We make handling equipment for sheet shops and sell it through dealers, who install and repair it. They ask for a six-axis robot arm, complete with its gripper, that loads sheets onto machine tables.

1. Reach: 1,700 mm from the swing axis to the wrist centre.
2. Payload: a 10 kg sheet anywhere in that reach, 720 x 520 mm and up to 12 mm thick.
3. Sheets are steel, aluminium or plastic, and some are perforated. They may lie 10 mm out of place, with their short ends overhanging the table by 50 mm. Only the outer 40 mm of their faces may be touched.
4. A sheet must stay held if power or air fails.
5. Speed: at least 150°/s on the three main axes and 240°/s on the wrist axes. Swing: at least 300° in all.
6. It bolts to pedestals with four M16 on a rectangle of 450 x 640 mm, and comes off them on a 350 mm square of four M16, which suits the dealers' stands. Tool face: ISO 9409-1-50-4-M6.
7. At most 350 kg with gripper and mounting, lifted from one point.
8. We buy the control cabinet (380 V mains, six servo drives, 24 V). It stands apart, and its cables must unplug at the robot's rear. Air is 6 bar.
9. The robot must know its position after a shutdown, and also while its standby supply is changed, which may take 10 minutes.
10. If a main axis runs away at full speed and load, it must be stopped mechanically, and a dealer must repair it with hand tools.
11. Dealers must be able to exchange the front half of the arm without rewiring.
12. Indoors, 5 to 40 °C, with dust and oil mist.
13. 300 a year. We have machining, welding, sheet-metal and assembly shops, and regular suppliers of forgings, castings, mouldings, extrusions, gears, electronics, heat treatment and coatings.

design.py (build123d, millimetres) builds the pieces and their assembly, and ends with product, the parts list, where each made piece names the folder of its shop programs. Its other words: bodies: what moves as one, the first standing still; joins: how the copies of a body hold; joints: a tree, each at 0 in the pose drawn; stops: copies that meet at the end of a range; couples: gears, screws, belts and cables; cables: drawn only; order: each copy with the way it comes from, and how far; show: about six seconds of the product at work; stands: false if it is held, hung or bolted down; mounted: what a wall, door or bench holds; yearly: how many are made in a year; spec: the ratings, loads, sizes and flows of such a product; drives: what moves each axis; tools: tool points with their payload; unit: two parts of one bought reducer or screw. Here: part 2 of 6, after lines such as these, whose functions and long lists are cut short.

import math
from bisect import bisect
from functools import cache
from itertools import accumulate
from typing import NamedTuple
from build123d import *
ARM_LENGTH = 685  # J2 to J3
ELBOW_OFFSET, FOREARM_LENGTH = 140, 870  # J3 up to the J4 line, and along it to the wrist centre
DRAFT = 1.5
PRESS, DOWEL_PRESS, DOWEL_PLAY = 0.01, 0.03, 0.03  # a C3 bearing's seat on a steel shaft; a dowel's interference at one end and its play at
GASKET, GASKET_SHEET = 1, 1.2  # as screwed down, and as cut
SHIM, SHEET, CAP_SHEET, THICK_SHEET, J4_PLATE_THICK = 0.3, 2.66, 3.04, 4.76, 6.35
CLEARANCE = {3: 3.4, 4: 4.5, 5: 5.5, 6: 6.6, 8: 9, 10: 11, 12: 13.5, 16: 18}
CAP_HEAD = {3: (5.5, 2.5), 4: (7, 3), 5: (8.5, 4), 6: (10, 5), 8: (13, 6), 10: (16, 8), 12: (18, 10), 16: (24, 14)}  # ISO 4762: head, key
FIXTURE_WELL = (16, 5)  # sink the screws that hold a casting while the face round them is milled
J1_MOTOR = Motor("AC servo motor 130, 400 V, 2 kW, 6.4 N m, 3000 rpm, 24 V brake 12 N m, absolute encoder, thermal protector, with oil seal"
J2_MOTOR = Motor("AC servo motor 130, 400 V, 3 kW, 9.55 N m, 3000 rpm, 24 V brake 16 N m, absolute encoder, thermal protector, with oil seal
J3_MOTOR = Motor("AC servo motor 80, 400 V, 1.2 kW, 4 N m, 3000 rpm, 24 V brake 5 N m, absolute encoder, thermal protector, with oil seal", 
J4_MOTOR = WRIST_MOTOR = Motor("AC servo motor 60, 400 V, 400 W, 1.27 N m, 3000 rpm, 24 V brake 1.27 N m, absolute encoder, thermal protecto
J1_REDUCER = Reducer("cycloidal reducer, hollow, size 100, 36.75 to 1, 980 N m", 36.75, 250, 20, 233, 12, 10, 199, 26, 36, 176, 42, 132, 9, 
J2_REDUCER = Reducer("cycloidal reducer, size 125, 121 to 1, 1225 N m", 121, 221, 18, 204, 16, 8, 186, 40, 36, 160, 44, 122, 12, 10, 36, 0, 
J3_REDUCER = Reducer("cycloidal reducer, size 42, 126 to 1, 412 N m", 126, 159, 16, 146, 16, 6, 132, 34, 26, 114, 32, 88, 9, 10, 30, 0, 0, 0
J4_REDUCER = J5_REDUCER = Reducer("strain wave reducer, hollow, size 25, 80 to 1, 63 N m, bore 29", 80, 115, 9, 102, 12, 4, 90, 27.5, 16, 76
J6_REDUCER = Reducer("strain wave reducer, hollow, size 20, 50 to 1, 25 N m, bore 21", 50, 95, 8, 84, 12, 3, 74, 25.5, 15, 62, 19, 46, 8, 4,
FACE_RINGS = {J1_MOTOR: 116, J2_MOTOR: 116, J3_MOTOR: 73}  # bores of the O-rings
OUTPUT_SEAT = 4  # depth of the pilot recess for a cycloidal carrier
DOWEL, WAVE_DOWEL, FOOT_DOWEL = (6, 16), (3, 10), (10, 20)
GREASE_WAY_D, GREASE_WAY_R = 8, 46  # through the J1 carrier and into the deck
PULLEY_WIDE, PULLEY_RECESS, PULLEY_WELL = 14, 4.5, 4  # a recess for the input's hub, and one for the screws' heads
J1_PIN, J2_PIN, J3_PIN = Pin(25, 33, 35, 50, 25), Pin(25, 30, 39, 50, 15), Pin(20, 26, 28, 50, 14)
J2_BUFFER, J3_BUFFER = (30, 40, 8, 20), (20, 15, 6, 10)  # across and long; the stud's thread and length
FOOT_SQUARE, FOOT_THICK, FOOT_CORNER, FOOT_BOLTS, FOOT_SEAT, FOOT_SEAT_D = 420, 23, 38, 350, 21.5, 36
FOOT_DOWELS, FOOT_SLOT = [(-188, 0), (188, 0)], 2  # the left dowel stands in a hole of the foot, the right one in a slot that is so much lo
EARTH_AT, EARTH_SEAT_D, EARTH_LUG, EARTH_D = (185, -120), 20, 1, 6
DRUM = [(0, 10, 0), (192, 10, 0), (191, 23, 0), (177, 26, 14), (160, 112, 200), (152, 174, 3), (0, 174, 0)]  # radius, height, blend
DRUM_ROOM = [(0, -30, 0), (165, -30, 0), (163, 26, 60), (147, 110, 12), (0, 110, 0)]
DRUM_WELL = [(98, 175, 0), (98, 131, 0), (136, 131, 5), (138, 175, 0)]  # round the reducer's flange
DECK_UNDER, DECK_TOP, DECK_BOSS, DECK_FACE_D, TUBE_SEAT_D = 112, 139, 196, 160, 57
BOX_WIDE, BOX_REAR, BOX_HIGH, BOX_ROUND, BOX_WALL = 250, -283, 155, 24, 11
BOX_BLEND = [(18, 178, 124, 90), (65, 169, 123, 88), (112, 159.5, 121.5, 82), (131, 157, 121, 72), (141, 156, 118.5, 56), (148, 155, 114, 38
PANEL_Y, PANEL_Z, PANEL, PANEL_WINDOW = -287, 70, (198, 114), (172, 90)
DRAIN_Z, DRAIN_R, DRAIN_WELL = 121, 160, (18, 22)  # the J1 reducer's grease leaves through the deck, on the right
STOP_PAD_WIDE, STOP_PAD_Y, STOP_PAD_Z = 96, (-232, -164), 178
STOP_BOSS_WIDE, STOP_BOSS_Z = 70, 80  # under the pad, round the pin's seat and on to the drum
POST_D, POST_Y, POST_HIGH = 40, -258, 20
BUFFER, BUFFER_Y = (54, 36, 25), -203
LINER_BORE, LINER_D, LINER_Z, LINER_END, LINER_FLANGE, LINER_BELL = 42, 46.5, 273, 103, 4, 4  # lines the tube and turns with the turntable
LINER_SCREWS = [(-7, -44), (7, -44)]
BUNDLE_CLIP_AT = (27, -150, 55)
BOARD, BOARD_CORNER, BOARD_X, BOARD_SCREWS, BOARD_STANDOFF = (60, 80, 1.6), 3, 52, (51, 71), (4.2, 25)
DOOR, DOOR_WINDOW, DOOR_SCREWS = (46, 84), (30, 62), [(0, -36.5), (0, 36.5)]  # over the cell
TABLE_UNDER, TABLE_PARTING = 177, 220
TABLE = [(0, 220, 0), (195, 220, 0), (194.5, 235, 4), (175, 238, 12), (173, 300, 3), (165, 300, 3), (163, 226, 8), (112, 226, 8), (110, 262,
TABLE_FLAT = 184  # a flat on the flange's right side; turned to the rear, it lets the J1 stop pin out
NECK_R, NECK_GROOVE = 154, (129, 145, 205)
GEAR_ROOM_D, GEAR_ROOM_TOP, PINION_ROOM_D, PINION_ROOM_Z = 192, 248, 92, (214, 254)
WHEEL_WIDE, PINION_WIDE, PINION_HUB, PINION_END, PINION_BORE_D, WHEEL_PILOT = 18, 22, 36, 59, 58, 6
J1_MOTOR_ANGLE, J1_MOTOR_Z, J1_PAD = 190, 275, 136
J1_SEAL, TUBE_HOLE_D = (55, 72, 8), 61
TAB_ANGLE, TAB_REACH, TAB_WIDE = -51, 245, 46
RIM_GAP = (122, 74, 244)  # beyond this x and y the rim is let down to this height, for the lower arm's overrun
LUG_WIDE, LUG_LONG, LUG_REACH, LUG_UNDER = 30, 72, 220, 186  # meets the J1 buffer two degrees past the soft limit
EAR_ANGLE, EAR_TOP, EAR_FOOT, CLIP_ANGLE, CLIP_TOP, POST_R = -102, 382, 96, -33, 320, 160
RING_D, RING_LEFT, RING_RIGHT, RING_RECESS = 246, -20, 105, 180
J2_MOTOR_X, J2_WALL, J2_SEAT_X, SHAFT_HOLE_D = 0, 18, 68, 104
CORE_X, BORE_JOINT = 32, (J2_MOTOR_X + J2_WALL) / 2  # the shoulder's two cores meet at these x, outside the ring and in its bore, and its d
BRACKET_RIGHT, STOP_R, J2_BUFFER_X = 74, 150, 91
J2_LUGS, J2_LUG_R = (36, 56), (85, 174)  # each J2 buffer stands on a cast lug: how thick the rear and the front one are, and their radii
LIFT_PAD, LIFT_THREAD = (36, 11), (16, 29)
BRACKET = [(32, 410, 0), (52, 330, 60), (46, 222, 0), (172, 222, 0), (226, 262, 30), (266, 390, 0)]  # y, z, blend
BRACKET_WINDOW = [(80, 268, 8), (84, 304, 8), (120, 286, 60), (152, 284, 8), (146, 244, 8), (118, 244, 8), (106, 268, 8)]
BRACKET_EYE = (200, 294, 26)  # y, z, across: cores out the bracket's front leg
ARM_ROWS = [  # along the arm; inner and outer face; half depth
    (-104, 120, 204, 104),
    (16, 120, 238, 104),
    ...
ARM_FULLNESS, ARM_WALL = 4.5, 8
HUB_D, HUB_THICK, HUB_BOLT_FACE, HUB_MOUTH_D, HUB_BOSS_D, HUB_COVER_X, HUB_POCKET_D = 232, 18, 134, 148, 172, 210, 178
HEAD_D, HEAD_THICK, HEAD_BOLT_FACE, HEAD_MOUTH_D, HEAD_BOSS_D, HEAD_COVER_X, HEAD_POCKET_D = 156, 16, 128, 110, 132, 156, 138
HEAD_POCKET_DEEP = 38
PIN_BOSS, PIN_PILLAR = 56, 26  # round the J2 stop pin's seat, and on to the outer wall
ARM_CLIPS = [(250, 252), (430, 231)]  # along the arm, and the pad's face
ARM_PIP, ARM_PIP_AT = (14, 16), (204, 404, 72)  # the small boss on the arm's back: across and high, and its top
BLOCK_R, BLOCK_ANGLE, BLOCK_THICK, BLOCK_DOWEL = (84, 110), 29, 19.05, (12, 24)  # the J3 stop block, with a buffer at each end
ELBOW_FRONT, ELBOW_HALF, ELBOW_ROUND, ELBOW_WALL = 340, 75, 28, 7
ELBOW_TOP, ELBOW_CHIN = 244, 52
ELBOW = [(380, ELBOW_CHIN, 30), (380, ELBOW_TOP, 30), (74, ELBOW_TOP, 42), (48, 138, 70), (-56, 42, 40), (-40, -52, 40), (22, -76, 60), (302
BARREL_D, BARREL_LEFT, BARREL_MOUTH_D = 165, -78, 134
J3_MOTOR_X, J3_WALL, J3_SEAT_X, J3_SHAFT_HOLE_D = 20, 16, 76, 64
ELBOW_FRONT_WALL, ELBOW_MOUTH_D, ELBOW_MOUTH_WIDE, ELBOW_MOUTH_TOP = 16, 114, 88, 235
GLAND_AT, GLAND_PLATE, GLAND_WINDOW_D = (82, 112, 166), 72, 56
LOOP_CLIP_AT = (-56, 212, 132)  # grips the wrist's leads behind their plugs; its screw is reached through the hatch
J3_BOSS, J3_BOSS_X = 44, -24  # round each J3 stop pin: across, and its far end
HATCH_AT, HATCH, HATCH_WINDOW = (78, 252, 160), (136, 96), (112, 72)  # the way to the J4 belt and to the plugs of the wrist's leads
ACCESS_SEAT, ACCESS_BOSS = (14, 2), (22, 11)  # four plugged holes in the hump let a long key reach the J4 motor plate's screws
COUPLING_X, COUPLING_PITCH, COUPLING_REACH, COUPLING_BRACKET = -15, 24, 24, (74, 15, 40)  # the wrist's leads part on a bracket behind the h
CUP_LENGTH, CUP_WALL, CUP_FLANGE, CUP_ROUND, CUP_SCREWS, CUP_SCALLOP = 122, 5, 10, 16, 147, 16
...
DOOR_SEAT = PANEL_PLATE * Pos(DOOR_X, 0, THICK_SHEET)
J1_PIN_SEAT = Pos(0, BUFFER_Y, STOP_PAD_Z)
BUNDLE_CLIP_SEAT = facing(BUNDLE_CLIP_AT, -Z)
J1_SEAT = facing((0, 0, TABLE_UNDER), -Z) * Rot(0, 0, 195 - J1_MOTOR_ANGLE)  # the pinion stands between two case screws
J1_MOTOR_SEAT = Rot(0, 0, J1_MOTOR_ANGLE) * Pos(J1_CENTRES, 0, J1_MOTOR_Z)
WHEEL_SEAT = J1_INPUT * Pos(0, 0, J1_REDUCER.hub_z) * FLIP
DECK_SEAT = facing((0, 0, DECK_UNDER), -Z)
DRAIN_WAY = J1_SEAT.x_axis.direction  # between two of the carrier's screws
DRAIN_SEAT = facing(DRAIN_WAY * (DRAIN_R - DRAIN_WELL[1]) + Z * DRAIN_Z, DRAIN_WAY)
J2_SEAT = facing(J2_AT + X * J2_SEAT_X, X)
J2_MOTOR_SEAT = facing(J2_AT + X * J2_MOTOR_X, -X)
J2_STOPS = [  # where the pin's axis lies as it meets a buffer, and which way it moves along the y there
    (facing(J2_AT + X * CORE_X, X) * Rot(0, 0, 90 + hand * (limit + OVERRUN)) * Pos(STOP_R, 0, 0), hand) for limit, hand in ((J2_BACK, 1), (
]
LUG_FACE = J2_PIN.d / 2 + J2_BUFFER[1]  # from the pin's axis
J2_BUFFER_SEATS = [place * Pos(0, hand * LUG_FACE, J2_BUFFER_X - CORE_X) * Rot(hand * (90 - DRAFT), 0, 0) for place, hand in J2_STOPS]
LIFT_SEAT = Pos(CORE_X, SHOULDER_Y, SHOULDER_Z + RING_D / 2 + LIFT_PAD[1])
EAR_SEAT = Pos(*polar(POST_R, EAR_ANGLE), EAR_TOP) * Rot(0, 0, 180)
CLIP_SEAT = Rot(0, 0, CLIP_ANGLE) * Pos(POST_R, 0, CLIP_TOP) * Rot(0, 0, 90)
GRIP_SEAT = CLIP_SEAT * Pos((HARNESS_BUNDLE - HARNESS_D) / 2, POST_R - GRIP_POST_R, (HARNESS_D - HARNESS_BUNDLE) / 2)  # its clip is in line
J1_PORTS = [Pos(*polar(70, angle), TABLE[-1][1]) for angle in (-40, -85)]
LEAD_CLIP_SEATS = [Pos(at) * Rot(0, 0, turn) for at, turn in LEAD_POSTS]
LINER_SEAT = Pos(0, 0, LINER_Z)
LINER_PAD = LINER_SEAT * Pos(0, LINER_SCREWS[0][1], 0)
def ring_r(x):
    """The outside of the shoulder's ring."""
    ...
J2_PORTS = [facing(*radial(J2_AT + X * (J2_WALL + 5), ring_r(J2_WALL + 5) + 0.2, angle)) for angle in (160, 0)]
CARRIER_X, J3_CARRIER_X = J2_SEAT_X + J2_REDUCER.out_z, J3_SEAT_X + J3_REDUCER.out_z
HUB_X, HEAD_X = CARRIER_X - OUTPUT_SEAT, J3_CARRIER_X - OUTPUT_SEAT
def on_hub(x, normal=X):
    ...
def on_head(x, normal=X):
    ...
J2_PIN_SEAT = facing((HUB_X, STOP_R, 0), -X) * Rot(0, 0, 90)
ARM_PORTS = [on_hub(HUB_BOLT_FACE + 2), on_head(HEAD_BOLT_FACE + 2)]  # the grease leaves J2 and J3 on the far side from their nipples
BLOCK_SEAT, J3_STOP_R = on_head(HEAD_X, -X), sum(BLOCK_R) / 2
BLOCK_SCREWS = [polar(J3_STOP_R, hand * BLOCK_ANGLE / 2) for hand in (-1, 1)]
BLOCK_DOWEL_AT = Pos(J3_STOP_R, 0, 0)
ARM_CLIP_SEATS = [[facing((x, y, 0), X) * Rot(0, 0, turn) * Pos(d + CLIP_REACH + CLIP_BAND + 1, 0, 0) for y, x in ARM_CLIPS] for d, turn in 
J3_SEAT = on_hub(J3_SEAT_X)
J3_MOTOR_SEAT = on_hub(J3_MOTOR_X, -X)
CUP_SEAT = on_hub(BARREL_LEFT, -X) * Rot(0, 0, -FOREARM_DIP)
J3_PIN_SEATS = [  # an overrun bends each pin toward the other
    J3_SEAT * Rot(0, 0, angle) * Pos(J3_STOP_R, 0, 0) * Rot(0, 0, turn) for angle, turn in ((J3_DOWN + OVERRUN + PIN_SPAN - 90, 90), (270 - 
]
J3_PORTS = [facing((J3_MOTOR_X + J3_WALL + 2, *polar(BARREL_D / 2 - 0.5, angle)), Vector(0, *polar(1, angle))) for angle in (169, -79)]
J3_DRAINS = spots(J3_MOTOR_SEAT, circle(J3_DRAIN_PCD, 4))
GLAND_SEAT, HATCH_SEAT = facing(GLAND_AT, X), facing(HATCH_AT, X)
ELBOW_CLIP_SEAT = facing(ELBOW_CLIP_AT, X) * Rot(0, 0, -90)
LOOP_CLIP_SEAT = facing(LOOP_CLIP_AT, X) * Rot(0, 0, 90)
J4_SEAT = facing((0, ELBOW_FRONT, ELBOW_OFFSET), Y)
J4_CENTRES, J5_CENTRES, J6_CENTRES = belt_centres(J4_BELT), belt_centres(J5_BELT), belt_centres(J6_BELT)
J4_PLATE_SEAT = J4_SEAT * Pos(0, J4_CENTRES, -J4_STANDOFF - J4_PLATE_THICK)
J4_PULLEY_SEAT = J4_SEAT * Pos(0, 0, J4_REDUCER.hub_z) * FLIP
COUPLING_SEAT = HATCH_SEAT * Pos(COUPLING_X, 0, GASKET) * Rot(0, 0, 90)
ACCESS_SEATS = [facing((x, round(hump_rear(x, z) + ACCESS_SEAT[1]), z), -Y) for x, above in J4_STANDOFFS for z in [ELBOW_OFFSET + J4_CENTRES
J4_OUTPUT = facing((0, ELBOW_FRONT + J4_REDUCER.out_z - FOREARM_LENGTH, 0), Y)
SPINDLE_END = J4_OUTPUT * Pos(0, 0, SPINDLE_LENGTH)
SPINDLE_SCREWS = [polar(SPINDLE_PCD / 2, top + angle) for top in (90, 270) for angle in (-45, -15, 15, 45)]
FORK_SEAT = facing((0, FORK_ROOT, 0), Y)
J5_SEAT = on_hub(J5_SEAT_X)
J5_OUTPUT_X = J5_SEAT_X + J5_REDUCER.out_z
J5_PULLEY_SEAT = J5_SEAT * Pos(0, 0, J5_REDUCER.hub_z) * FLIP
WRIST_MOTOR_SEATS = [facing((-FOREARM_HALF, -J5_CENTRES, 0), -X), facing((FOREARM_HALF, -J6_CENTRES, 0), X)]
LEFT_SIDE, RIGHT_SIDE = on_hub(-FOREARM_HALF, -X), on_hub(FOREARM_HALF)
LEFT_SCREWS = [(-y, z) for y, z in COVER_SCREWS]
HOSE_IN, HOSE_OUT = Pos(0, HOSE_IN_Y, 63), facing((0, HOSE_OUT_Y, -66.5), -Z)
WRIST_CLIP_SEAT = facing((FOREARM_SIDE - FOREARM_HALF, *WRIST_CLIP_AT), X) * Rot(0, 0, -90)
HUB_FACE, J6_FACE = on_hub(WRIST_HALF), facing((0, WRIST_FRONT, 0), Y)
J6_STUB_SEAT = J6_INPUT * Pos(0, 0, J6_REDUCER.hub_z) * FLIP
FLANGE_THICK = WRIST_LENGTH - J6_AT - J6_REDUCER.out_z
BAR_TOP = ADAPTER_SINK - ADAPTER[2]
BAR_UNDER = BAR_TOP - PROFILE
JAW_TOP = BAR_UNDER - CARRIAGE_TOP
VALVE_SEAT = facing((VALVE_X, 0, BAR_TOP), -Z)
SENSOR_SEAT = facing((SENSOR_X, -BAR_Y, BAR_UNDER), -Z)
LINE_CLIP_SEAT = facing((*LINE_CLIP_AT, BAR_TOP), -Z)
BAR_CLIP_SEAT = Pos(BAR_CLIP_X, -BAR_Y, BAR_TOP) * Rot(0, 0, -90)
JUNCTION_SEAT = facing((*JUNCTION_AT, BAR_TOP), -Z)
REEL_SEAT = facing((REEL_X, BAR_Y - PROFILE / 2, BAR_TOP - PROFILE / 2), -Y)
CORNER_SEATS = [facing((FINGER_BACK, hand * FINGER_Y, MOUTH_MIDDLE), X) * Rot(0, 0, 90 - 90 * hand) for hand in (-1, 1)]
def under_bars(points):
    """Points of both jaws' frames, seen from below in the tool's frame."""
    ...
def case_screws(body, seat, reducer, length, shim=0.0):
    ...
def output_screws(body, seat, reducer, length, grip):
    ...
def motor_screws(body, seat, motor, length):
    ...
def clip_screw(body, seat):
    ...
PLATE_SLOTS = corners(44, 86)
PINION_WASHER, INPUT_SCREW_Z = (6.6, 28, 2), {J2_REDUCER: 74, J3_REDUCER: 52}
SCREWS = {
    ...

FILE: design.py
    "Board screw": [Screws("base", BOARD_SEAT, corners(*BOARD_SCREWS), 3, 10, BOARD[2])],
    "Stop post screw": [Screws("base", Pos(0, POST_Y, STOP_PAD_Z - POST_HIGH), [(0, 0)], 8, 35, POST_HIGH + THICK_SHEET, "ISO7380")],
    "Bundle clip screw": [clip_screw("base", BUNDLE_CLIP_SEAT)],
    "Battery door screw": [Screws("base", DOOR_SEAT, DOOR_SCREWS, 4, 10, GASKET + SHEET, "ISO7380")],
    "Liner screw": [Screws("turntable", LINER_SEAT, LINER_SCREWS, 4, 12, LINER_FLANGE)],
    "J1 case screw": [case_screws("turntable", J1_SEAT, J1_REDUCER, 35)],
    "Centre gear screw": [Screws("J1 input", WHEEL_SEAT, circle(J1_REDUCER.hub_pcd, 6), 6, 30, WHEEL_WIDE)],
    "Pinion screw, thread lock": [Screws("J1 rotor", J1_MOTOR_SEAT * FLIP * Pos(0, 0, J1_MOTOR.shaft_length), [(0, 0)], 6, 16, PINION_END + PINION_WASHER[2] - J1_MOTOR.shaft_length)],
    "J1 motor screw": [motor_screws("turntable", J1_MOTOR_SEAT, J1_MOTOR, 25)],
    "J2 case screw": [case_screws("turntable", J2_SEAT, J2_REDUCER, 35)],
    "J2 motor screw": [motor_screws("turntable", J2_MOTOR_SEAT, J2_MOTOR, 20)],
    "J2 input screw": [Screws("J2 rotor", J2_MOTOR_SEAT * FLIP * Pos(0, 0, J2_MOTOR.shaft_length), [(0, 0)], 6, 30, INPUT_SCREW_Z[J2_REDUCER] - J2_MOTOR.shaft_length)],
    "Turntable clip screw": [clip_screw("turntable", seat) for seat in (CLIP_SEAT, EAR_SEAT, *LEAD_CLIP_SEATS, GRIP_SEAT)],
    "J2 carrier screw": [output_screws("lower arm", on_hub(CARRIER_X), J2_REDUCER, 40, HUB_BOLT_FACE - CARRIER_X)],
    "J3 carrier screw": [output_screws("lower arm", on_head(J3_CARRIER_X), J3_REDUCER, 35, HEAD_BOLT_FACE - J3_CARRIER_X)],
    "Hub cover screw": [Screws("lower arm", on_hub(HUB_COVER_X), circle((HUB_MOUTH_D + HUB_BOSS_D) / 2, 6), 4, 10, SHEET, "ISO7380")],
    "Head cover screw": [Screws("lower arm", on_head(HEAD_COVER_X), circle((HEAD_MOUTH_D + HEAD_BOSS_D) / 2, 6), 4, 10, SHEET, "ISO7380")],
    "Stop block screw": [Screws("lower arm", BLOCK_SEAT, BLOCK_SCREWS, 8, 30, BLOCK_THICK, "ISO7380")],
    "Arm clip screw": [clip_screw("lower arm", seat) for seats in ARM_CLIP_SEATS for seat in seats],
    "J3 case screw": [case_screws("elbow", J3_SEAT, J3_REDUCER, 30)],
    "J3 motor screw": [motor_screws("elbow", J3_MOTOR_SEAT, J3_MOTOR, 16)],
    "J3 input screw": [Screws("J3 rotor", J3_MOTOR_SEAT * FLIP * Pos(0, 0, J3_MOTOR.shaft_length), [(0, 0)], 6, 30, INPUT_SCREW_Z[J3_REDUCER] - J3_MOTOR.shaft_length)],
    "J3 cover screw": [Screws("elbow", CUP_SEAT, circle(CUP_SCREWS, 4), 5, 20, GASKET + CUP_FLANGE)],
    "Gland plate screw": [Screws("elbow", GLAND_SEAT, corners(GLAND_PLATE - 16, GLAND_PLATE - 16), 4, 12, GASKET + SHEET)],
    "Hatch screw": [Screws("elbow", HATCH_SEAT, corners(124, 84) + [(0, -42), (0, 42)], 4, 10, GASKET + SHEET, "ISO7380")],
    "Coupling bracket screw": [Screws("elbow", COUPLING_SEAT, [(-3, -COUPLING_PITCH / 2), (-3, COUPLING_PITCH / 2)], 4, 10, SHEET, "ISO7380")],
    "Elbow clip screw": [clip_screw("elbow", ELBOW_CLIP_SEAT)],
    "Loop clip screw": [clip_screw("elbow", LOOP_CLIP_SEAT)],
    "J4 housing screw": [Screws("elbow", J4_SEAT, corners(NOSE_BOLTS, NOSE_BOLTS), 8, 45, NOSE_GRIP)],
    "J4 case screw": [case_screws("elbow", J4_SEAT * Pos(0, 0, J4_REDUCER.flange) * FLIP, J4_REDUCER, 20)],
    "J4 plate screw": [Screws("elbow", J4_PLATE_SEAT * Pos(0, 0, J4_PLATE_THICK) * Rot(0, 180, 0), J4_STANDOFFS, 5, 14, J4_PLATE_THICK)],
    "J4 motor screw": [motor_screws("elbow", J4_PLATE_SEAT * FLIP, J4_MOTOR, 12)],
    "J4 pulley screw": [Screws("J4 input", J4_PULLEY_SEAT, circle(J4_REDUCER.hub_pcd, 6), 3, 10, PULLEY_WIDE - PULLEY_RECESS - PULLEY_WELL)],
    "J4 output screw": [output_screws("forearm", J4_OUTPUT, J4_REDUCER, 16, SPINDLE_FLOOR)],
    "Sleeve screw": [Screws("forearm", J4_OUTPUT * Pos(0, 0, SPINDLE_FLOOR), circle(37, 3), 3, 10, J4_SLEEVE[4][1])],
    "Neck screw": [Screws("forearm", SPINDLE_END, SPINDLE_SCREWS, 6, 20, NECK_WALL)],
    "Fork cover screw": [Screws("forearm", FORK_SEAT, corners(60, 110), 4, 10, GASKET + SHEET, "ISO7380")],
    "J5 case screw": [case_screws("forearm", J5_SEAT * Pos(0, 0, J5_REDUCER.flange) * FLIP, J5_REDUCER, 16)],
    "Wrist clip screw": [clip_screw("forearm", WRIST_CLIP_SEAT)],
    "Motor plate screw": [Screws("forearm", seat, PLATE_SLOTS, 5, 12, THICK_SHEET) for seat in WRIST_MOTOR_SEATS],
    "Wrist motor screw": [motor_screws("forearm", seat * FLIP, WRIST_MOTOR, 12) for seat in WRIST_MOTOR_SEATS],
    "Side cover screw": [Screws("forearm", seat, points, 4, 40, GASKET + COVER_GRIP) for seat, points in ((LEFT_SIDE, LEFT_SCREWS), (RIGHT_SIDE, COVER_SCREWS))],
    "J5 pulley screw": [Screws("J5 input", J5_PULLEY_SEAT, circle(J5_REDUCER.hub_pcd, 6), 3, 10, PULLEY_WIDE - PULLEY_RECESS - PULLEY_WELL)],
    "J5 output screw": [output_screws("wrist", on_hub(J5_OUTPUT_X), J5_REDUCER, 16, WRIST_WALL)],
    "Wrist hub screw": [Screws("wrist", HUB_FACE, circle(HUB_SCREW_PCD, 8, 22.5), 3, 30, SHIM + HUB_TOP)],
    "J6 case screw": [case_screws("wrist", J6_FACE, J6_REDUCER, 14, SHIM)],
    "J6 shaft screw": [Screws("J6 input", J6_STUB_SEAT, circle(J6_REDUCER.hub_pcd, 6), 3, 10, 5.5)],
    "Flange screw": [output_screws("tool", facing((0, 0, FLANGE_THICK), -Z), J6_REDUCER, 12, 6)],
    "Adapter screw": [Screws("tool", facing((0, 0, 0), -Z), circle(FLANGE_PCD, 4, 45), 6, 16, -BAR_TOP)],
    "Frame screw": [Screws("tool", Pos(FRAME_X, 0, BAR_TOP), corners(2 * CROSS_X, 80), 5, 16, ADAPTER[2])],
    "Bar screw": [Screws("tool", facing((FRAME_X, hand * (BAR_Y - PROFILE / 2), BAR_TOP - PROFILE / 2), Y * hand), [(-CROSS_X, 0), (CROSS_X, 0)], 8, 35, PROFILE - SLOT_DEEP, "ISO7380") for hand in (-1, 1)],
    "Rail screw": [Screws("tool", facing((0, 0, BAR_UNDER), -Z), under_bars([(JAW_X + x, y) for y in (-BAR_Y, BAR_Y) for x in (-RAIL_PITCH, 0, RAIL_PITCH)]), 3, 12, RAIL[2] - RAIL_SINK)],
    "Bracket screw, thread lock": [Screws("tool", facing((0, 0, BAR_UNDER), -Z), under_bars([(CROSS_X, -BRACKET_SCREW_Y), (CROSS_X, BRACKET_SCREW_Y)]), 5, 10, CAP_SHEET)],
    "Valve screw": [Screws("tool", VALVE_SEAT, [(-8, -9), (8, -9)], 3, 25, VALVE[2])],
    "Line clip screw": [clip_screw("tool", seat) for seat in (LINE_CLIP_SEAT, BAR_CLIP_SEAT)],
    "Box screw": [Screws("tool", JUNCTION_SEAT, [(5 - JUNCTION[0] / 2, 0), (JUNCTION[0] / 2 - 5, 0)], 3, 20, JUNCTION[2])],
    "Retractor screw": [Screws("tool", REEL_SEAT, [(REEL_FOOT[0] + 10, 0), (REEL_FOOT[0] + 30, 0)], 5, 10, REEL_FOOT[2])],
    "Sensor plate screw": [Screws("tool", SENSOR_SEAT, [(-11, 0), (11, 0)], 5, 10, CAP_SHEET)],
    "Carriage screw": [Screws(jaw, facing((JAW_X, 0, JAW_TOP), -Z), [(x, y + at) for at in (-BAR_Y, BAR_Y) for x, y in corners(*CARRIAGE_SCREWS)], 3, 16, JAW_THICK) for jaw in ("right jaw", "left jaw")],
    "Finger screw": [Screws(jaw, facing((JAW_X, 0, JAW_TOP), -Z), [(x, y) for y in (FINGER_Y, -FINGER_Y) for x in (-13, 13)], 5, 25, JAW_THICK) for jaw in ("right jaw", "left jaw")],
    "Corner guide screw": [Screws(jaw, seat, [(0, -7), (0, 7)], 4, 10, SHEET, "ISO7380") for jaw in ("right jaw", "left jaw") for seat in CORNER_SEATS],
}


def taps(name, through=0):
    """The tapped holes for all screws of that name."""
    groups = [screws.taps(through) for screws in SCREWS[name]]
    return groups[0]._replace(at=[place for group in groups for place in group.at])


def passages(name, seat=None, depth=0):
    """Their clearance holes: where the screws stand, or in a piece that has its joint face on `seat`."""
    screws = SCREWS[name][0]
    return screws.passages(seat or screws.seat, depth)


def fixture_wells(places):
    return Holes(places, *FIXTURE_WELL, "blind")


def ports(places, depth):
    return Holes(places, 10, depth, "tap through", 1)


# ================================================================ castings
# Each has a skin and a room, which take the machining stock on the faces that are cut, and a table of its holes.
BASE_HOLES = {
    "foot seats": Holes(spots(Pos(0, 0, FOOT_THICK), SCREWS["Foot bolt"][0].points), FOOT_SEAT_D, FOOT_THICK - FOOT_SEAT, "bore"),
    "foot holes": Holes(spots(Pos(0, 0, FOOT_SEAT), SCREWS["Foot bolt"][0].points), CLEARANCE[16], FOOT_SEAT),
    "earth seat": bore(Pos(*EARTH_AT, FOOT_THICK), EARTH_SEAT_D, FOOT_THICK - FOOT_SEAT),
    "earth thread": taps("Earth screw"),
    "carrier seat": bore(Pos(0, 0, DECK_TOP), J1_REDUCER.out_d, OUTPUT_SEAT, "seat"),
    "bolt face": bore(DECK_SEAT * Pos(0, 0, 2), DECK_FACE_D, 2),
    "tube seat": bore(DECK_SEAT, TUBE_SEAT_D, DECK_TOP - OUTPUT_SEAT - DECK_UNDER, "seat"),
    "carrier holes": passages("J1 carrier screw"),
    "tube threads": taps("Cable tube screw"),
    "post thread": taps("Stop post screw"),
    "pin seat": pin_seat(J1_PIN, J1_PIN_SEAT),
    "keeper hole": keeper_holes(J1_PIN, J1_PIN_SEAT),
    "clip thread": taps("Bundle clip screw"),
    "foot dowel hole": Holes(spots(FLIP, FOOT_DOWELS[:1]), FOOT_DOWEL[0] + DOWEL_PLAY, FOOT_DOWEL[1] / 2 + 1, "ream"),
    "slot pilot": Holes(spots(FLIP, FOOT_DOWELS[1:]), FOOT_DOWEL[0] - 1, FOOT_DOWEL[1] / 2 + 1, "blind"),
    "clock hole": clock_hole(SCREWS["J1 carrier screw"][0].seat, J1_REDUCER),
    "drain well": bore(DRAIN_SEAT * Pos(0, 0, DRAIN_WELL[1]), *DRAIN_WELL, "blind"),
    "drain way": bore(DRAIN_SEAT, 9, DRAIN_R - DRAIN_WELL[1] - GREASE_WAY_R - 2, "blind"),
    "drain thread": Holes([DRAIN_SEAT], 10, 14, "tap", 1),
    "drain mouth": bore(Pos(DRAIN_WAY * GREASE_WAY_R + Z * (DECK_TOP - OUTPUT_SEAT)), GREASE_WAY_D, DECK_TOP - OUTPUT_SEAT - DRAIN_Z, "blind"),
    "zero hole": master(((*polar(NECK_R + 0.5, 30), 162), (*polar(1, 30), 0))),
    "plate threads": taps("Connector plate screw"),
}
BASE_WELL = pin_well(J1_PIN, J1_PIN_SEAT)


def blend_section(z, drum_r, half, radius):
    """An arc from the box's side to the drum, closed inside both."""
    centre = Vector(half + radius, -math.sqrt((drum_r + radius) ** 2 - (half + radius) ** 2))
    on_box, on_drum, inside = (p + Z * z for p in (centre - X * radius, centre.normalized() * drum_r, centre - (centre.normalized() + X) * radius))
    return Wire([Edge.make_tangent_arc(on_box, Y, on_drum), Edge.make_line(on_drum, inside), Edge.make_line(inside, on_box)])

def base_skin(stock=0.0):
    with BuildPart() as skin:
        with BuildSketch(Plane.XY.offset(-stock)):
            with Locations((0, BOX_REAR / 2)):
                RectangleRounded(BOX_WIDE, -BOX_REAR, BOX_ROUND + 8)
        extrude(amount=BOX_HIGH + stock, taper=DRAFT)
        fillet(skin.edges().group_by(Axis.Z)[-1], BOX_ROUND)
        revolve(blended(DRUM, Plane.XZ), Axis.Z)
        blend = Solid.make_loft([blend_section(*row) for row in evened(BOX_BLEND, 16)])
        add([blend, blend.mirror(Plane.YZ)])
        with BuildPart() as foot:
            with BuildSketch(Plane.XY.offset(-stock)):
                RectangleRounded(FOOT_SQUARE, FOOT_SQUARE, FOOT_CORNER)
            extrude(amount=FOOT_THICK + stock, taper=DRAFT)
            fillet(foot.edges().group_by(Axis.Z)[-1], 5)
        with BuildSketch(Plane(PANEL_SEAT).offset(stock)):
            RectangleRounded(PANEL[0] + 4, PANEL[1] + 4, 8)
        extrude(amount=-BOX_ROUND - stock)
        with BuildSketch(Plane.XY.offset(STOP_PAD_Z + stock)):
            with Locations((0, sum(STOP_PAD_Y) / 2)):
                RectangleRounded(STOP_PAD_WIDE, STOP_PAD_Y[1] - STOP_PAD_Y[0], 8)
        extrude(amount=BOX_HIGH - 5 - STOP_PAD_Z - stock, taper=-DRAFT)
        add(drum(Pos(0, POST_Y, STOP_PAD_Z - POST_HIGH + stock), POST_D + 4, 22 + stock))
        revolve(blended([(0, DRUM_WELL[0][1], 0), (0, DECK_TOP + stock, 0), (DECK_BOSS / 2 - 1, DECK_TOP + stock, 0), *DRUM_WELL[1:]], Plane.XZ), Axis.Z, mode=Mode.SUBTRACT)
    return skin.part


def base_room():
    with BuildPart() as room:
        with BuildSketch(Plane.XY.offset(BOX_WALL)):
            with Locations((0, (BOX_REAR + BOX_WALL + 3 - 100) / 2)):
                RectangleRounded(BOX_WIDE - 2 * BOX_WALL, -BOX_REAR - BOX_WALL - 3 - 100, BOX_ROUND)
        extrude(amount=BOX_HIGH - 2 * BOX_WALL, taper=DRAFT)
        fillet(room.edges().group_by(Axis.Z)[-1], BOX_ROUND - BOX_WALL)
        add(rod(Location(), 2 * DRUM[-2][0], DRUM_ROOM[-1][1] - 1, BOX_HIGH), mode=Mode.SUBTRACT)
        add(drum(facing((0, POST_Y, BOX_HIGH - 20), -Z), 26, 20), mode=Mode.SUBTRACT)
        with BuildSketch(Plane.XY.offset(STOP_PAD_Z - J1_PIN.well - 9)):
            with Locations((0, sum(STOP_PAD_Y) / 2)):
                RectangleRounded(STOP_PAD_WIDE, STOP_PAD_Y[1] - STOP_PAD_Y[0], 8)
        extrude(amount=J1_PIN.well, taper=-DRAFT, mode=Mode.SUBTRACT)
        with BuildSketch(Plane.XY.offset(STOP_BOSS_Z)):
            SlotCenterPoint((0, BUFFER_Y + STOP_BOSS_WIDE / 2), (0, BUFFER_Y), STOP_BOSS_WIDE)
        extrude(amount=BOX_HIGH - STOP_BOSS_Z, taper=-DRAFT, mode=Mode.SUBTRACT)
        revolve(blended(DRUM_ROOM, Plane.XZ), Axis.Z)
        add(drum(BUNDLE_CLIP_SEAT, 22, BOX_HIGH - BUNDLE_CLIP_AT[2]), mode=Mode.SUBTRACT)
        add(rod(Location(), TUBE_SEAT_D - 8, 0, BOX_HIGH + 30))
        with BuildSketch(Plane(PANEL_SEAT).offset(20)):
            RectangleRounded(*PANEL_WINDOW, 6)
        extrude(amount=-60)
    return room.part


@cache
def make_base():
    with BuildPart() as base:
        add(base_skin())
        add(base_room(), mode=Mode.SUBTRACT)
        sink(BASE_WELL)
        drill(*BASE_HOLES.values())
        with BuildSketch():
            with Locations(FOOT_DOWELS[1]):
                SlotCenterToCenter(FOOT_SLOT, BASE_HOLES["foot dowel hole"].d)
        extrude(amount=BASE_HOLES["slot pilot"].depth, mode=Mode.SUBTRACT)
    return base.part


TURNTABLE_HOLES = {
    "J1 seat": bore(J1_SEAT, J1_REDUCER.body, J1_REDUCER.rear + 2, "seat"),
    "seal seat": bore(facing((0, 0, GEAR_ROOM_TOP), -Z), J1_SEAL[1], J1_SEAL[2] + 1, "seat"),
    "J1 case threads": taps("J1 case screw"),
    "J1 motor seat": bore(J1_MOTOR_SEAT, J1_MOTOR.pilot, J1_MOTOR.pilot_length + 1, "seat"),
    "J1 motor threads": taps("J1 motor screw"),
    "clip threads": taps("Turntable clip screw"),
    "J1 ports": ports(J1_PORTS, TABLE[-1][1] - GEAR_ROOM_TOP),
    "hub relief": bore(facing(J2_AT + X * (RING_RIGHT + 25), X), RING_D + 2, 25),
    "flange recess": bore(facing(J2_AT + X * RING_RIGHT, X), J2_REDUCER.od + 5, RING_RIGHT - J2_SEAT_X),
    "J2 seat": bore(J2_SEAT, J2_REDUCER.body, J2_REDUCER.rear + 1, "seat"),
    "J2 case threads": taps("J2 case screw"),
    "buffer threads": Holes(J2_BUFFER_SEATS, J2_BUFFER[2], J2_BUFFER[3] + 2, "tap"),
    "eyebolt threads": Holes([LIFT_SEAT], *LIFT_THREAD, "tap"),
    "liner threads": taps("Liner screw"),
    "zero holes": master(((*polar(NECK_R + 1.5, 30), 210), (*polar(1, 30), 0)), radial(J2_AT + X * (J2_SEAT_X - 10), ring_r(J2_SEAT_X - 10) + 0.1, 45)),
    "J2 motor seat": bore(J2_MOTOR_SEAT, J2_MOTOR.pilot, J2_WALL - J2_MOTOR_X, "seat"),
    "motor recess": bore(J2_MOTOR_SEAT * Pos(0, 0, J2_MOTOR_X - RING_LEFT), RING_RECESS, J2_MOTOR_X - RING_LEFT),
    "J2 motor threads": taps("J2 motor screw"),
    "J2 ports": ports(J2_PORTS, (RING_D - J2_REDUCER.body) / 2 + 6),
}


def turntable_dish(stock=0.0):
    under, (inner, outer, top) = TABLE_UNDER - stock, NECK_GROOVE
    neck = [(0, under, 0), (inner - 1, under, 0), (inner + 1, top, 6), (outer - 1, top, 6), (outer + 1, under, 0), (NECK_R, under, 0), (NECK_R + 1.5, TABLE_PARTING, 6)]
    with BuildPart() as dish:
        revolve(blended(neck + TABLE[1:], Plane.XZ), Axis.Z)
        split(bisect_by=Plane((TABLE_FLAT, 0, TABLE_PARTING), z_dir=(1, 0, LEAN)), keep=Keep.BOTTOM)
        with BuildSketch(Plane(J1_MOTOR_SEAT).offset(-3)):  # the rim is let down beside the J1 motor
            with Locations((J1_PAD / 2, 0)):
                Rectangle(J1_PAD / 1.5, J1_PAD + 24)
        extrude(amount=40, taper=-10, mode=Mode.SUBTRACT)
        with BuildSketch(Plane(RIM_GAP)):
            Rectangle(60, 60, align=(Align.MIN, Align.MIN))
        extrude(amount=60, taper=-5, mode=Mode.SUBTRACT)
        with BuildSketch(Plane(J1_MOTOR_SEAT).offset(stock)):
            RectangleRounded(J1_PAD, J1_PAD, 20)
        extrude(amount=TABLE_PARTING + 3 - J1_MOTOR_Z - stock, taper=-DRAFT)
        with BuildSketch(Plane(Rot(0, 0, TAB_ANGLE) * Pos(0, 0, TABLE_PARTING))):
            with Locations((TAB_REACH - 32, 0)):
                RectangleRounded(64, TAB_WIDE, 10)
        extrude(amount=TABLE[2][1] - TABLE_PARTING - 1, taper=DRAFT)
        with BuildSketch(Plane(facing((0, LUG_REACH - LUG_LONG / 2, TABLE_PARTING), -Z))):
            RectangleRounded(LUG_WIDE, LUG_LONG, 5)
        extrude(amount=TABLE_PARTING - LUG_UNDER, taper=DRAFT)
        for seat in (EAR_SEAT, CLIP_SEAT, GRIP_SEAT, *LEAD_CLIP_SEATS):
            add(drum(seat * Pos(0, 0, stock), 22, seat.position.Z + stock - TABLE_PARTING - 4))
        with BuildSketch(Plane(LINER_PAD).offset(stock)):
            SlotOverall(28, 14)
        extrude(amount=TABLE[-1][1] - 2 - LINER_Z - stock, taper=-DRAFT)
        ear = Rot(0, 0, EAR_ANGLE + 90) * Pos(0, -POST_R - 1, 0)
        with BuildSketch(Plane(ear * Pos(0, 0, TABLE_PARTING + 5))):
            SlotOverall(EAR_FOOT + 30, 16)
        with BuildSketch(Plane(ear * Pos(0, 0, EAR_TOP - 12))):
            SlotOverall(24, 10)
        loft(ruled=True)
    return dish.part


def lug_outline(place, hand, near, reach=J2_LUG_R[1]):
    """A J2 stop's lug where the cores meet. Drawn in by its draft, it begins `near` the pin's axis under the buffer."""
    first, last = (hand * (along - (J2_BUFFER_X - CORE_X) * LEAN) for along in (near, LUG_FACE + J2_LUGS[hand < 0]))
    inner, outer = J2_LUG_R[0] - STOP_R, reach - STOP_R
    return blended([(inner, first, 5), (outer, first, 5), (outer, last, 5), (inner, last, 5)], Plane(place))


def turntable_bracket(stock=0.0):
    ring = [(0, RING_LEFT, 0), (ring_r(RING_LEFT), RING_LEFT, 9), (RING_D / 2, CORE_X, 0), (ring_r(RING_RIGHT + stock), RING_RIGHT + stock, 0), (0, RING_RIGHT + stock, 0)]
    with BuildPart() as bracket:
        extrude(blended(BRACKET, side(CORE_X)), CORE_X - RING_LEFT - 6, dir=-X, taper=DRAFT)
        fillet(bracket.edges().group_by(Axis.X)[0], 6)
        extrude(blended(BRACKET, side(CORE_X)), BRACKET_RIGHT - CORE_X, dir=X, taper=DRAFT)
        for stop in J2_STOPS:
            extrude(lug_outline(*stop, LUG_FACE), HUB_X - CORE_X, dir=X, taper=DRAFT)
        extrude(lug_outline(*J2_STOPS[0], J2_PIN.d / 2, STOP_R - 6), BRACKET_RIGHT - CORE_X, dir=X, taper=DRAFT)  # a cheek beside the rear buffer
        with BuildSketch(side(CORE_X)) as windows:
            add(blended(BRACKET_WINDOW))
            with Locations(BRACKET_EYE[:2]):
                Circle(BRACKET_EYE[2] / 2)
        for way in (-X, X):
            extrude(windows.sketch, RING_RIGHT, dir=way, taper=-DRAFT, mode=Mode.SUBTRACT)
        revolve(blended(ring, Plane(J2_AT, x_dir=Z, z_dir=Y)), Axis(J2_AT, X))
        add(drum(LIFT_SEAT * Pos(0, 0, stock), LIFT_PAD[0], 2 * LIFT_PAD[1] + stock))
    return bracket.part


def gear_room():
    with BuildPart() as room:
        add(drum(Pos(0, 0, GEAR_ROOM_TOP), GEAR_ROOM_D - 3, GEAR_ROOM_TOP - TABLE_UNDER + 25, 8))
        with Locations(J1_MOTOR_SEAT * Pos(0, 0, PINION_ROOM_Z[0] - J1_MOTOR_Z)):
            Cylinder(PINION_ROOM_D / 2, PINION_ROOM_Z[1] - PINION_ROOM_Z[0], align=UP)
        add(rod(J1_MOTOR_SEAT, PINION_BORE_D, -PINION_END - 11, 25))
        add(rod(Location(), TUBE_HOLE_D, TABLE_PARTING, J1_MOTOR_Z + 10))
    return room.part


def shoulder_room(stock=3.0):
    """Cored through the ring, short of its machined steps by the stock."""
    seat, floor, left, right = J2_SEAT_X + stock, J2_MOTOR_X - stock, RING_LEFT - 5, RING_RIGHT + 10
    bands = [  # diameter at the end that is farther from BORE_JOINT, and both ends
        (RING_RECESS - 2 * stock, left, floor), (SHAFT_HOLE_D, floor, BORE_JOINT), (SHAFT_HOLE_D + 2 * LEAN * (J2_WALL + floor - 2 * BORE_JOINT), BORE_JOINT, J2_WALL),
        (J2_REDUCER.body - 2 * stock, J2_WALL, seat), (J2_REDUCER.od + 5 - 2 * stock, seat, right),
    ]
    steps = [(round(d - 2 * LEAN * (max(abs(end - BORE_JOINT) for end in ends) - abs(x - BORE_JOINT)), 3), x) for d, *ends in bands for x in ends]
    return facing(J2_AT, X) * Solid.revolve(turned([(0, left), *dict.fromkeys(steps), (0, right)]), 360, Axis.Z)


@cache
def make_turntable():
    with BuildPart() as table:
        add(turntable_dish())
        add(turntable_bracket())
        add([gear_room(), shoulder_room()], mode=Mode.SUBTRACT)
        drill(*TURNTABLE_HOLES.values())
        for motor, seat in ((J1_MOTOR, J1_MOTOR_SEAT), (J2_MOTOR, J2_MOTOR_SEAT)):
            add(seat * ring_groove(FACE_RINGS[motor], 0, -1), mode=Mode.SUBTRACT)
    return table.part


ARM_WIDEST = max(row[2] for row in ARM_ROWS) + 2
J3_ZERO = 6.5 * 360 / J3_REDUCER.holes  # the gauge's place on the elbow's barrel, between two case screws
ARM_HOLES = {
    "J2 seat": bore(on_hub(HUB_X, -X), J2_REDUCER.out_d, OUTPUT_SEAT, "seat"),
    "J3 seat": bore(on_head(HEAD_X, -X), J3_REDUCER.out_d, OUTPUT_SEAT, "seat"),
    "pin seat": pin_seat(J2_PIN, J2_PIN_SEAT),
    "keeper hole": keeper_holes(J2_PIN, J2_PIN_SEAT),
    "J2 clock hole": clock_hole(on_hub(CARRIER_X), J2_REDUCER),
    "J3 clock hole": clock_hole(on_head(J3_CARRIER_X), J3_REDUCER),
    "J2 port": ports(ARM_PORTS[:1], HUB_BOLT_FACE + 2 - CARRIER_X),
    "J3 port": ports(ARM_PORTS[1:], HEAD_BOLT_FACE + 2 - J3_CARRIER_X),
    "zero holes": master(radial((HUB_X + 7, 0, 0), HUB_D / 2, 45 - 90), radial((HEAD_X + 6, ARM_LENGTH, 0), HEAD_D / 2, J3_ZERO - 90)),
    "block threads": taps("Stop block screw"),
    "dowel hole": Holes([BLOCK_SEAT * BLOCK_DOWEL_AT], BLOCK_DOWEL[0] + DOWEL_PLAY, BLOCK_DOWEL[1] / 2 + 0.5, "ream"),
    "bolt seats": Holes([head * Pos(0, 0, 2) for name in ("J2 carrier screw", "J3 carrier screw") for head in SCREWS[name][0].heads], CAP_HEAD[10][0] + 2, 2, "bore"),
    "fixture wells": fixture_wells([place * FLIP for name in ("J2 carrier screw", "J3 carrier screw") for place in taps(name).at[::3]]),
    "J2 holes": passages("J2 carrier screw"),
    "J3 holes": passages("J3 carrier screw"),
    "hub cover seat": bore(on_hub(ARM_WIDEST), HUB_POCKET_D, ARM_WIDEST - HUB_COVER_X),
    "head cover seat": bore(on_head(HEAD_COVER_X + HEAD_POCKET_DEEP), HEAD_POCKET_D, HEAD_POCKET_DEEP),
    "hub cover threads": taps("Hub cover screw"),
    "head cover threads": taps("Head cover screw"),
    "clip threads": taps("Arm clip screw"),
}
ARM_WELL, ARM_PAD = pin_well(J2_PIN, J2_PIN_SEAT), (112, 26)


def arm_rows(wall=0.0):
    rows = [(y, x0 + wall, x1 - wall, depth - wall) for y, x0, x1, depth in ARM_ROWS]
    first, last = (rows[0][0] + wall, *rows[0][1:]), (rows[-1][0] - wall, *rows[-1][1:])
    return barrel_end(first, 1) + rows[1:-1] + ([] if wall else barrel_end(last, -1)[::-1])


@cache
def arm_skin(stock=0.0):
    with BuildPart() as skin:
        add(lofted(arm_rows(), ARM_FULLNESS))
        revolve(blended([(0, HUB_X - stock, 0), (HUB_D / 2, HUB_X - stock, 0), (HUB_D / 2, HUB_X + HUB_THICK, 6), (90, HUB_X + HUB_THICK + 20, 0), (0, HUB_X + HUB_THICK + 20, 0)], Plane((0, 0, 0), x_dir=Z, z_dir=Y)), Axis.X)
        add(drum(on_hub(HUB_COVER_X + stock), HUB_BOSS_D + 2, 22 + stock))
        revolve(blended([(0, HEAD_X - stock, 0), (HEAD_D / 2, HEAD_X - stock, 0), (HEAD_D / 2, HEAD_X + HEAD_THICK, 5), (60, HEAD_X + HEAD_THICK + 14, 0), (0, HEAD_X + HEAD_THICK + 14, 0)], Plane((0, ARM_LENGTH, 0), x_dir=Z, z_dir=Y)), Axis((0, ARM_LENGTH, 0), X))
        add(drum(on_head(HEAD_COVER_X + stock), HEAD_BOSS_D + 2, 22 + stock))
        add(drum(Pos(ARM_PIP_AT), *ARM_PIP, 2))
        extrude(arc_outline(BLOCK_R[0] - 20, BLOCK_R[1] + 2, BLOCK_ANGLE - 1, Plane(BLOCK_SEAT).offset(stock)), 22 + stock, dir=X)
        for y, x in ARM_CLIPS:
            with BuildSketch(Plane(facing((x + stock, y, 0), X))):
                SlotOverall(*ARM_PAD, rotation=90)
            extrude(amount=-20 - stock)
    return skin.part


@cache
def arm_room():
    with BuildPart() as room:
        add(lofted(arm_rows(ARM_WALL), ARM_FULLNESS))
        add(rod(on_hub(0), HUB_MOUTH_D + 16, 0, HUB_BOLT_FACE + 2), mode=Mode.SUBTRACT)
        add(rod(on_hub(0), HUB_POCKET_D + 22, HUB_COVER_X - 14, ARM_WIDEST), mode=Mode.SUBTRACT)
        add(rod(on_head(0), HEAD_BOSS_D, 0, HEAD_BOLT_FACE + 2), mode=Mode.SUBTRACT)
        add(rod(on_head(0), HEAD_POCKET_D + 16, HEAD_COVER_X - 12, HEAD_COVER_X + HEAD_POCKET_DEEP + 8), mode=Mode.SUBTRACT)
        extrude(Plane(J2_PIN_SEAT).offset(-J2_PIN.well - 6) * slot_outline(PIN_BOSS - 6, ARM_WELL.long), J2_PIN.well, taper=-DRAFT, mode=Mode.SUBTRACT)
        for d, deep in ((PIN_BOSS, J2_PIN.well + J2_PIN.seat + 8), (PIN_PILLAR, ARM_WIDEST - HUB_X)):
            add(drum(J2_PIN_SEAT * Pos(0, 0, -deep) * FLIP, d, deep), mode=Mode.SUBTRACT)
        add(rod(BLOCK_SEAT * BLOCK_DOWEL_AT, 70, -24, 0), mode=Mode.SUBTRACT)
        add(rod(on_hub(0), HUB_MOUTH_D, HUB_BOLT_FACE + 2, ARM_WIDEST + 25))
        add(rod(on_hub(0), HUB_POCKET_D - 6, HUB_COVER_X + 3, ARM_WIDEST + 25))
        add(rod(on_head(0), HEAD_MOUTH_D, HEAD_BOLT_FACE + 2, HEAD_COVER_X + HEAD_POCKET_DEEP + 18))
        add(rod(on_head(0), HEAD_POCKET_D - 6, HEAD_COVER_X + 3, HEAD_COVER_X + HEAD_POCKET_DEEP + 18))
    return room.part


def arc_outline(inner, outer, angle, plane=Plane.XY, corner=4):
    with BuildSketch() as sketch:
        Circle(outer)
        Circle(inner, mode=Mode.SUBTRACT)
        Polygon((0, 0), polar(2 * outer, -angle), polar(2 * outer, angle), align=None, mode=Mode.INTERSECT)
        fillet(sketch.vertices(), corner)
    return plane * sketch.sketch


@cache
def make_lower_arm():
    with BuildPart() as arm:
        add(arm_skin())
        add(arm_room(), mode=Mode.SUBTRACT)
        sink(ARM_WELL)
        drill(*ARM_HOLES.values())
    return arm.part


DOWEL_POINTS = [(-DOWEL_X, 0), (DOWEL_X, 0)]
ELBOW_HOLES = {
    "J3 seat": bore(J3_SEAT, J3_REDUCER.body, J3_REDUCER.rear + 1, "seat"),
    "J3 case threads": taps("J3 case screw"),
    "lower pin seat": pin_seat(J3_PIN, J3_PIN_SEATS[0]),
    "upper pin seat": pin_seat(J3_PIN, J3_PIN_SEATS[1]),
    "keeper holes": keeper_holes(J3_PIN, *J3_PIN_SEATS),
    "gland threads": taps("Gland plate screw"),
    "motor face": bore(J3_MOTOR_SEAT * Pos(0, 0, 2), 116, 2),
    "motor seat": bore(J3_MOTOR_SEAT, J3_MOTOR.pilot, J3_WALL, "seat"),
    "fixture wells": fixture_wells(J3_DRAINS),
    "drain ports": ports(J3_DRAINS, J3_WALL),
    "motor threads": taps("J3 motor screw"),
    "hatch threads": taps("Hatch screw", HATCH_AT[0] - ELBOW_HALF + ELBOW_WALL),
    "cover threads": taps("J3 cover screw"),
    "housing threads": taps("J4 housing screw", ELBOW_FRONT_WALL),
    "dowel holes": Holes(spots(J4_SEAT, DOWEL_POINTS), DOWEL[0] + DOWEL_PLAY, DOWEL[1] / 2 + 1, "ream"),
    "clip thread": taps("Elbow clip screw"),
    "loop clip thread": taps("Loop clip screw"),
    "access seats": Holes([seat * Pos(0, 0, 2 * ACCESS_SEAT[1] + 1) for seat in ACCESS_SEATS], ACCESS_SEAT[0], 2 * ACCESS_SEAT[1] + 1, "bore"),
    "access ports": ports(ACCESS_SEATS, ACCESS_BOSS[1]),
    "zero hole": master(radial((J3_SEAT_X - 10, 0, 0), BARREL_D / 2 - 1, J3_ZERO)),
    "ports": ports(J3_PORTS, (BARREL_D - J3_REDUCER.body) / 2 + 4),
}
ELBOW_WELLS = [pin_well(J3_PIN, seat, both_ways=False) for seat in J3_PIN_SEATS]


def pin_boss(well, stock=0.0):
    """Round a J3 stop pin's well and seat, with draft both ways from the parting."""
    outline = Plane(well.at).offset(-J3_SEAT_X) * slot_outline(J3_BOSS + 2 * J3_SEAT_X * LEAN, well.long)
    with BuildPart() as boss:
        extrude(outline, J3_SEAT_X + stock, dir=X, taper=DRAFT)
        extrude(outline, -J3_BOSS_X, dir=-X, taper=DRAFT)
        fillet(boss.edges().group_by(Axis.X)[0], 10)
    return boss.part


def barrel(left, right):
    return on_hub(0) * Solid.revolve(turned([(0, left), (BARREL_D + 2 * left * LEAN, left), (BARREL_D, 0), (BARREL_D - 2 * right * LEAN, right), (0, right)]), 360, Axis.Z)


@cache
def elbow_skin(stock=0.0):
    with BuildPart() as skin:
        add(slab(blended(ELBOW, side(0)), ELBOW_HALF, ELBOW_ROUND))
        split(bisect_by=Plane(J4_SEAT).offset(stock), keep=Keep.BOTTOM)
        add(barrel(BARREL_LEFT - stock, J3_SEAT_X + stock))
        add([pin_boss(well, stock) for well in ELBOW_WELLS])
        add(drum(ELBOW_CLIP_SEAT * Pos(0, 0, stock), 20, 8 + stock))
        with BuildSketch(Plane(GLAND_SEAT).offset(stock)):
            RectangleRounded(GLAND_PLATE + 2, GLAND_PLATE + 2, 9)
        extrude(amount=-24 - stock, taper=-DRAFT)
        with BuildSketch(Plane(HATCH_SEAT).offset(stock)):
            RectangleRounded(HATCH[0] + 2, HATCH[1] + 2, 8)
        extrude(amount=-ELBOW_WALL - stock, taper=-DRAFT)
    return skin.part


@cache
def elbow_room():
    with BuildPart() as room:
        add(slab(blended(ELBOW, side(0), ELBOW_WALL), ELBOW_HALF - ELBOW_WALL, ELBOW_ROUND - ELBOW_WALL))
        split(bisect_by=Plane(J4_SEAT).offset(-ELBOW_FRONT_WALL), keep=Keep.BOTTOM)
        add(rod(on_hub(0), BARREL_D - 4, J3_MOTOR_X - 2, ELBOW_HALF), mode=Mode.SUBTRACT)
        add(rod(on_hub(0), BARREL_D - 4, BARREL_LEFT, BARREL_LEFT + 18), mode=Mode.SUBTRACT)
        add([*map(pin_boss, ELBOW_WELLS), rod(ELBOW_CLIP_SEAT, 18, -15, 0), drum(LOOP_CLIP_SEAT, 18, ELBOW_HALF + LOOP_CLIP_AT[0])], mode=Mode.SUBTRACT)
        for seat in ACCESS_SEATS:
            add(rod(seat, ACCESS_BOSS[0], -ACCESS_BOSS[1], 0), mode=Mode.SUBTRACT)
        add(rod(on_hub(0), BARREL_MOUTH_D, BARREL_LEFT - 25, J3_MOTOR_X - 2))
        add(rod(on_hub(0), J3_SHAFT_HOLE_D, 0, J3_SEAT_X))
        add(rod(on_hub(0), J3_REDUCER.body - 6, J3_MOTOR_X + J3_WALL, J3_SEAT_X + 25))
        add(rod(GLAND_SEAT, GLAND_WINDOW_D, -40, 20))
        with BuildSketch(Plane(HATCH_SEAT)):
            RectangleRounded(*HATCH_WINDOW, 8)
        extrude(amount=20, both=True)
        with BuildSketch(Plane(J4_SEAT).offset(30)):
            Circle(ELBOW_MOUTH_D / 2)
            RectangleRounded(ELBOW_MOUTH_WIDE, ELBOW_MOUTH_TOP - ELBOW_OFFSET, 4, align=(Align.CENTER, Align.MIN))
        extrude(amount=-32 - ELBOW_FRONT_WALL)
    return room.part


@cache
def make_elbow_housing():
    with BuildPart() as elbow:
        add(elbow_skin())
        add(elbow_room(), mode=Mode.SUBTRACT)
        sink(*ELBOW_WELLS)
        drill(*ELBOW_HOLES.values())
        add(J3_MOTOR_SEAT * ring_groove(FACE_RINGS[J3_MOTOR], 0, -1), mode=Mode.SUBTRACT)
    return elbow.part


CUP_D = BARREL_D + 2 * BARREL_LEFT * LEAN
CUP_HOLES = {
    "screw holes": passages("J3 cover screw", Pos(0, 0, -GASKET), CUP_FLANGE),
    "screw seats": Holes(spots(Pos(0, 0, CUP_FLANGE + 2), SCREWS["J3 cover screw"][0].points), 12, 2, "bore"),
}


CUP_TOP_D, CUP_PLACES = CUP_D - 2 * CUP_LENGTH * LEAN, spots(Location(), SCREWS["J3 cover screw"][0].points)


def cup_skin(stock=0.0):
    with BuildPart() as skin:
        add(drum(Pos(0, 0, CUP_LENGTH), CUP_TOP_D, CUP_LENGTH + stock, CUP_ROUND))
        add([drum(place * Pos(0, 0, CUP_FLANGE + 2) * FLIP, CUP_SCALLOP, CUP_LENGTH) for place in CUP_PLACES], mode=Mode.SUBTRACT)
    return skin.part


def cup_room(stock=0.0):
    with BuildPart() as room:
        add(drum(Pos(0, 0, CUP_LENGTH - CUP_WALL), CUP_TOP_D - 2 * CUP_WALL, CUP_LENGTH - CUP_WALL + stock, CUP_ROUND - CUP_WALL))
        add([drum(place * Pos(0, 0, -2 * CUP_WALL) * FLIP, CUP_SCALLOP + 2 * CUP_WALL - 1, CUP_LENGTH + 2 * CUP_WALL) for place in CUP_PLACES], mode=Mode.SUBTRACT)
    return room.part


@cache
def make_j3_motor_cover():
    with BuildPart() as cup:
        add(cup_skin())
        add(cup_room(1), mode=Mode.SUBTRACT)
        drill(*CUP_HOLES.values())
    return cup.part


NOSE_REAR, NOSE_FRONT = Rot(0, 180, 0), Pos(0, 0, NOSE_LENGTH)

NOSE_HOLES = {
    "flange recess": bore(NOSE_REAR, J4_REDUCER.od + 1, J4_REDUCER.flange),
    "reducer seat": bore(NOSE_REAR * Pos(0, 0, -J4_REDUCER.flange), J4_REDUCER.body, 18, "seat"),
    "case threads": Holes(spots(NOSE_REAR, SCREWS["J4 case screw"][0].points, -J4_REDUCER.flange), 4, 13, "tap"),
    "standoff threads": Holes(spots(NOSE_REAR * Pos(0, J4_CENTRES, 0), J4_STANDOFFS), 5, 10, "tap"),
    "dowel holes": Holes(spots(NOSE_REAR, DOWEL_POINTS), DOWEL[0] - DOWEL_PRESS, DOWEL[1] / 2 + 1, "ream"),
    "bearing seat": bore(NOSE_FRONT, warm_seat(THIN_BEARING), NOSE_LENGTH - J4_BEARING_Z, "seat"),
    "bearing relief": bore(NOSE_FRONT, THIN_BEARING[1] - 6, NOSE_LENGTH - J4_BEARING_Z + 8),
    "screw wells": Holes(spots(NOSE_FRONT, SCREWS["J4 housing screw"][0].points), 14.5, NOSE_LENGTH - NOSE_GRIP, "bore"),
    "screw holes": passages("J4 housing screw", Location()),
    "zero hole": master(((0, NOSE_SQUARE / 2 - 1.5, NOSE_LENGTH - 10), Y)),
}


@cache
def nose_skin(stock=0.0):
    with BuildPart() as skin:
        with BuildSketch(Plane.XY.offset(-stock)):
            with Locations((0, (ELBOW_TOP + ELBOW_CHIN) / 2 - ELBOW_OFFSET)):
                RectangleRounded(2 * ELBOW_HALF, ELBOW_TOP - ELBOW_CHIN - 2, ELBOW_ROUND)
        extrude(amount=NOSE_FLANGE + 4 + stock, taper=DRAFT)
        fillet(skin.edges().group_by(Axis.Z)[-1], 7)
        with BuildPart() as nose:
            with BuildSketch():
                RectangleRounded(NOSE_SQUARE, NOSE_SQUARE, NOSE_CORNER)
            extrude(amount=NOSE_LENGTH + stock, taper=1)
    return skin.part


def nose_room():
    return Solid.revolve(blended(NOSE_ROOM, Plane.XZ).face(), 360, Axis.Z)


@cache
def make_j4_housing():
    with BuildPart() as nose:
        add(nose_skin())
        add(nose_room(), mode=Mode.SUBTRACT)
        drill(*NOSE_HOLES.values())
    return nose.part


NECK_SEAT = facing((0, NECK_END, 0), -Y)
NECK_FLOOR = SPINDLE_END.position.Y
FOREARM_HOLES = {
    "spindle seat": bore(NECK_SEAT, SPINDLE_FLANGE_D, NECK_FLOOR - NECK_END, "seat"),
    "cable hole": bore(NECK_SEAT, NECK_HOLE_D, NECK_FLOOR + NECK_WALL + 2 - NECK_END),
    "bolt face": bore(SPINDLE_END * Pos(0, 0, NECK_WALL + 2), NECK_ROOM_D - 2, 2),
    "neck holes": Holes(spots(SPINDLE_END * Rot(0, 180, 0), SPINDLE_SCREWS), CLEARANCE[6], NECK_WALL),
    "flange recess": bore(LEFT_SIDE, J5_REDUCER.od + 1, FOREARM_HALF + J5_SEAT_X + J5_REDUCER.flange),
    "reducer seat": bore(on_hub(J5_SEAT_X + J5_REDUCER.flange, -X), J5_REDUCER.body, -J5_SEAT_X - J5_REDUCER.flange - FORK_GAP / 2, "seat"),
    "case threads": taps("J5 case screw", -J5_SEAT_X - J5_REDUCER.flange - FORK_GAP / 2),
    "bearing seat": bore(RIGHT_SIDE, warm_seat(THIN_BEARING), FOREARM_HALF - J5_BEARING_X, "seat"),
    "hub hole": bore(RIGHT_SIDE, THIN_BEARING[1] - 6, FOREARM_HALF - FORK_GAP / 2),
    "plate threads": taps("Motor plate screw", FOREARM_SIDE),
    "cover threads": taps("Side cover screw")._replace(depth=FOREARM_SIDE + 4),
    "fork threads": taps("Fork cover screw", FOREARM_SIDE),
    "clip thread": taps("Wrist clip screw", FOREARM_SIDE)._replace(at=[facing((-FOREARM_HALF, *WRIST_CLIP_AT), -X)]),
    "clip access": bore(facing((FOREARM_HALF, *WRIST_CLIP_AT), X), CLIP_ACCESS_D, FOREARM_SIDE, "drill"),
    "fixture holes": Holes([facing((hand * FOREARM_HALF, *at), X * hand) for hand in (-1, 1) for at in FIXTURE_AT], CLIP_ACCESS_D, FOREARM_SIDE),
    "zero holes": master(((0, NECK_END + 9, NECK_D / 2), Z), ((FOREARM_HALF - 10, 12, FOREARM[0][1] - 1), Z)),
    "inlet seat": bore(HOSE_IN * Pos(0, 0, 2), 36, 2),
    "inlet thread": Holes([HOSE_IN], 25, FOREARM_WALL, "tap through", 1.5),
    "outlet seat": bore(HOSE_OUT * Pos(0, 0, 3), 26, 3),
    "outlet thread": Holes([HOSE_OUT], 16, FOREARM_WALL, "tap through", 1.5),
}


@cache
def forearm_skin(stock=0.0):
    with BuildPart() as skin:
        add(slab(blended(FOREARM, side(0)), FOREARM_HALF + stock))
        add(rod(NECK_SEAT, NECK_D, -110, stock))
    return skin.part
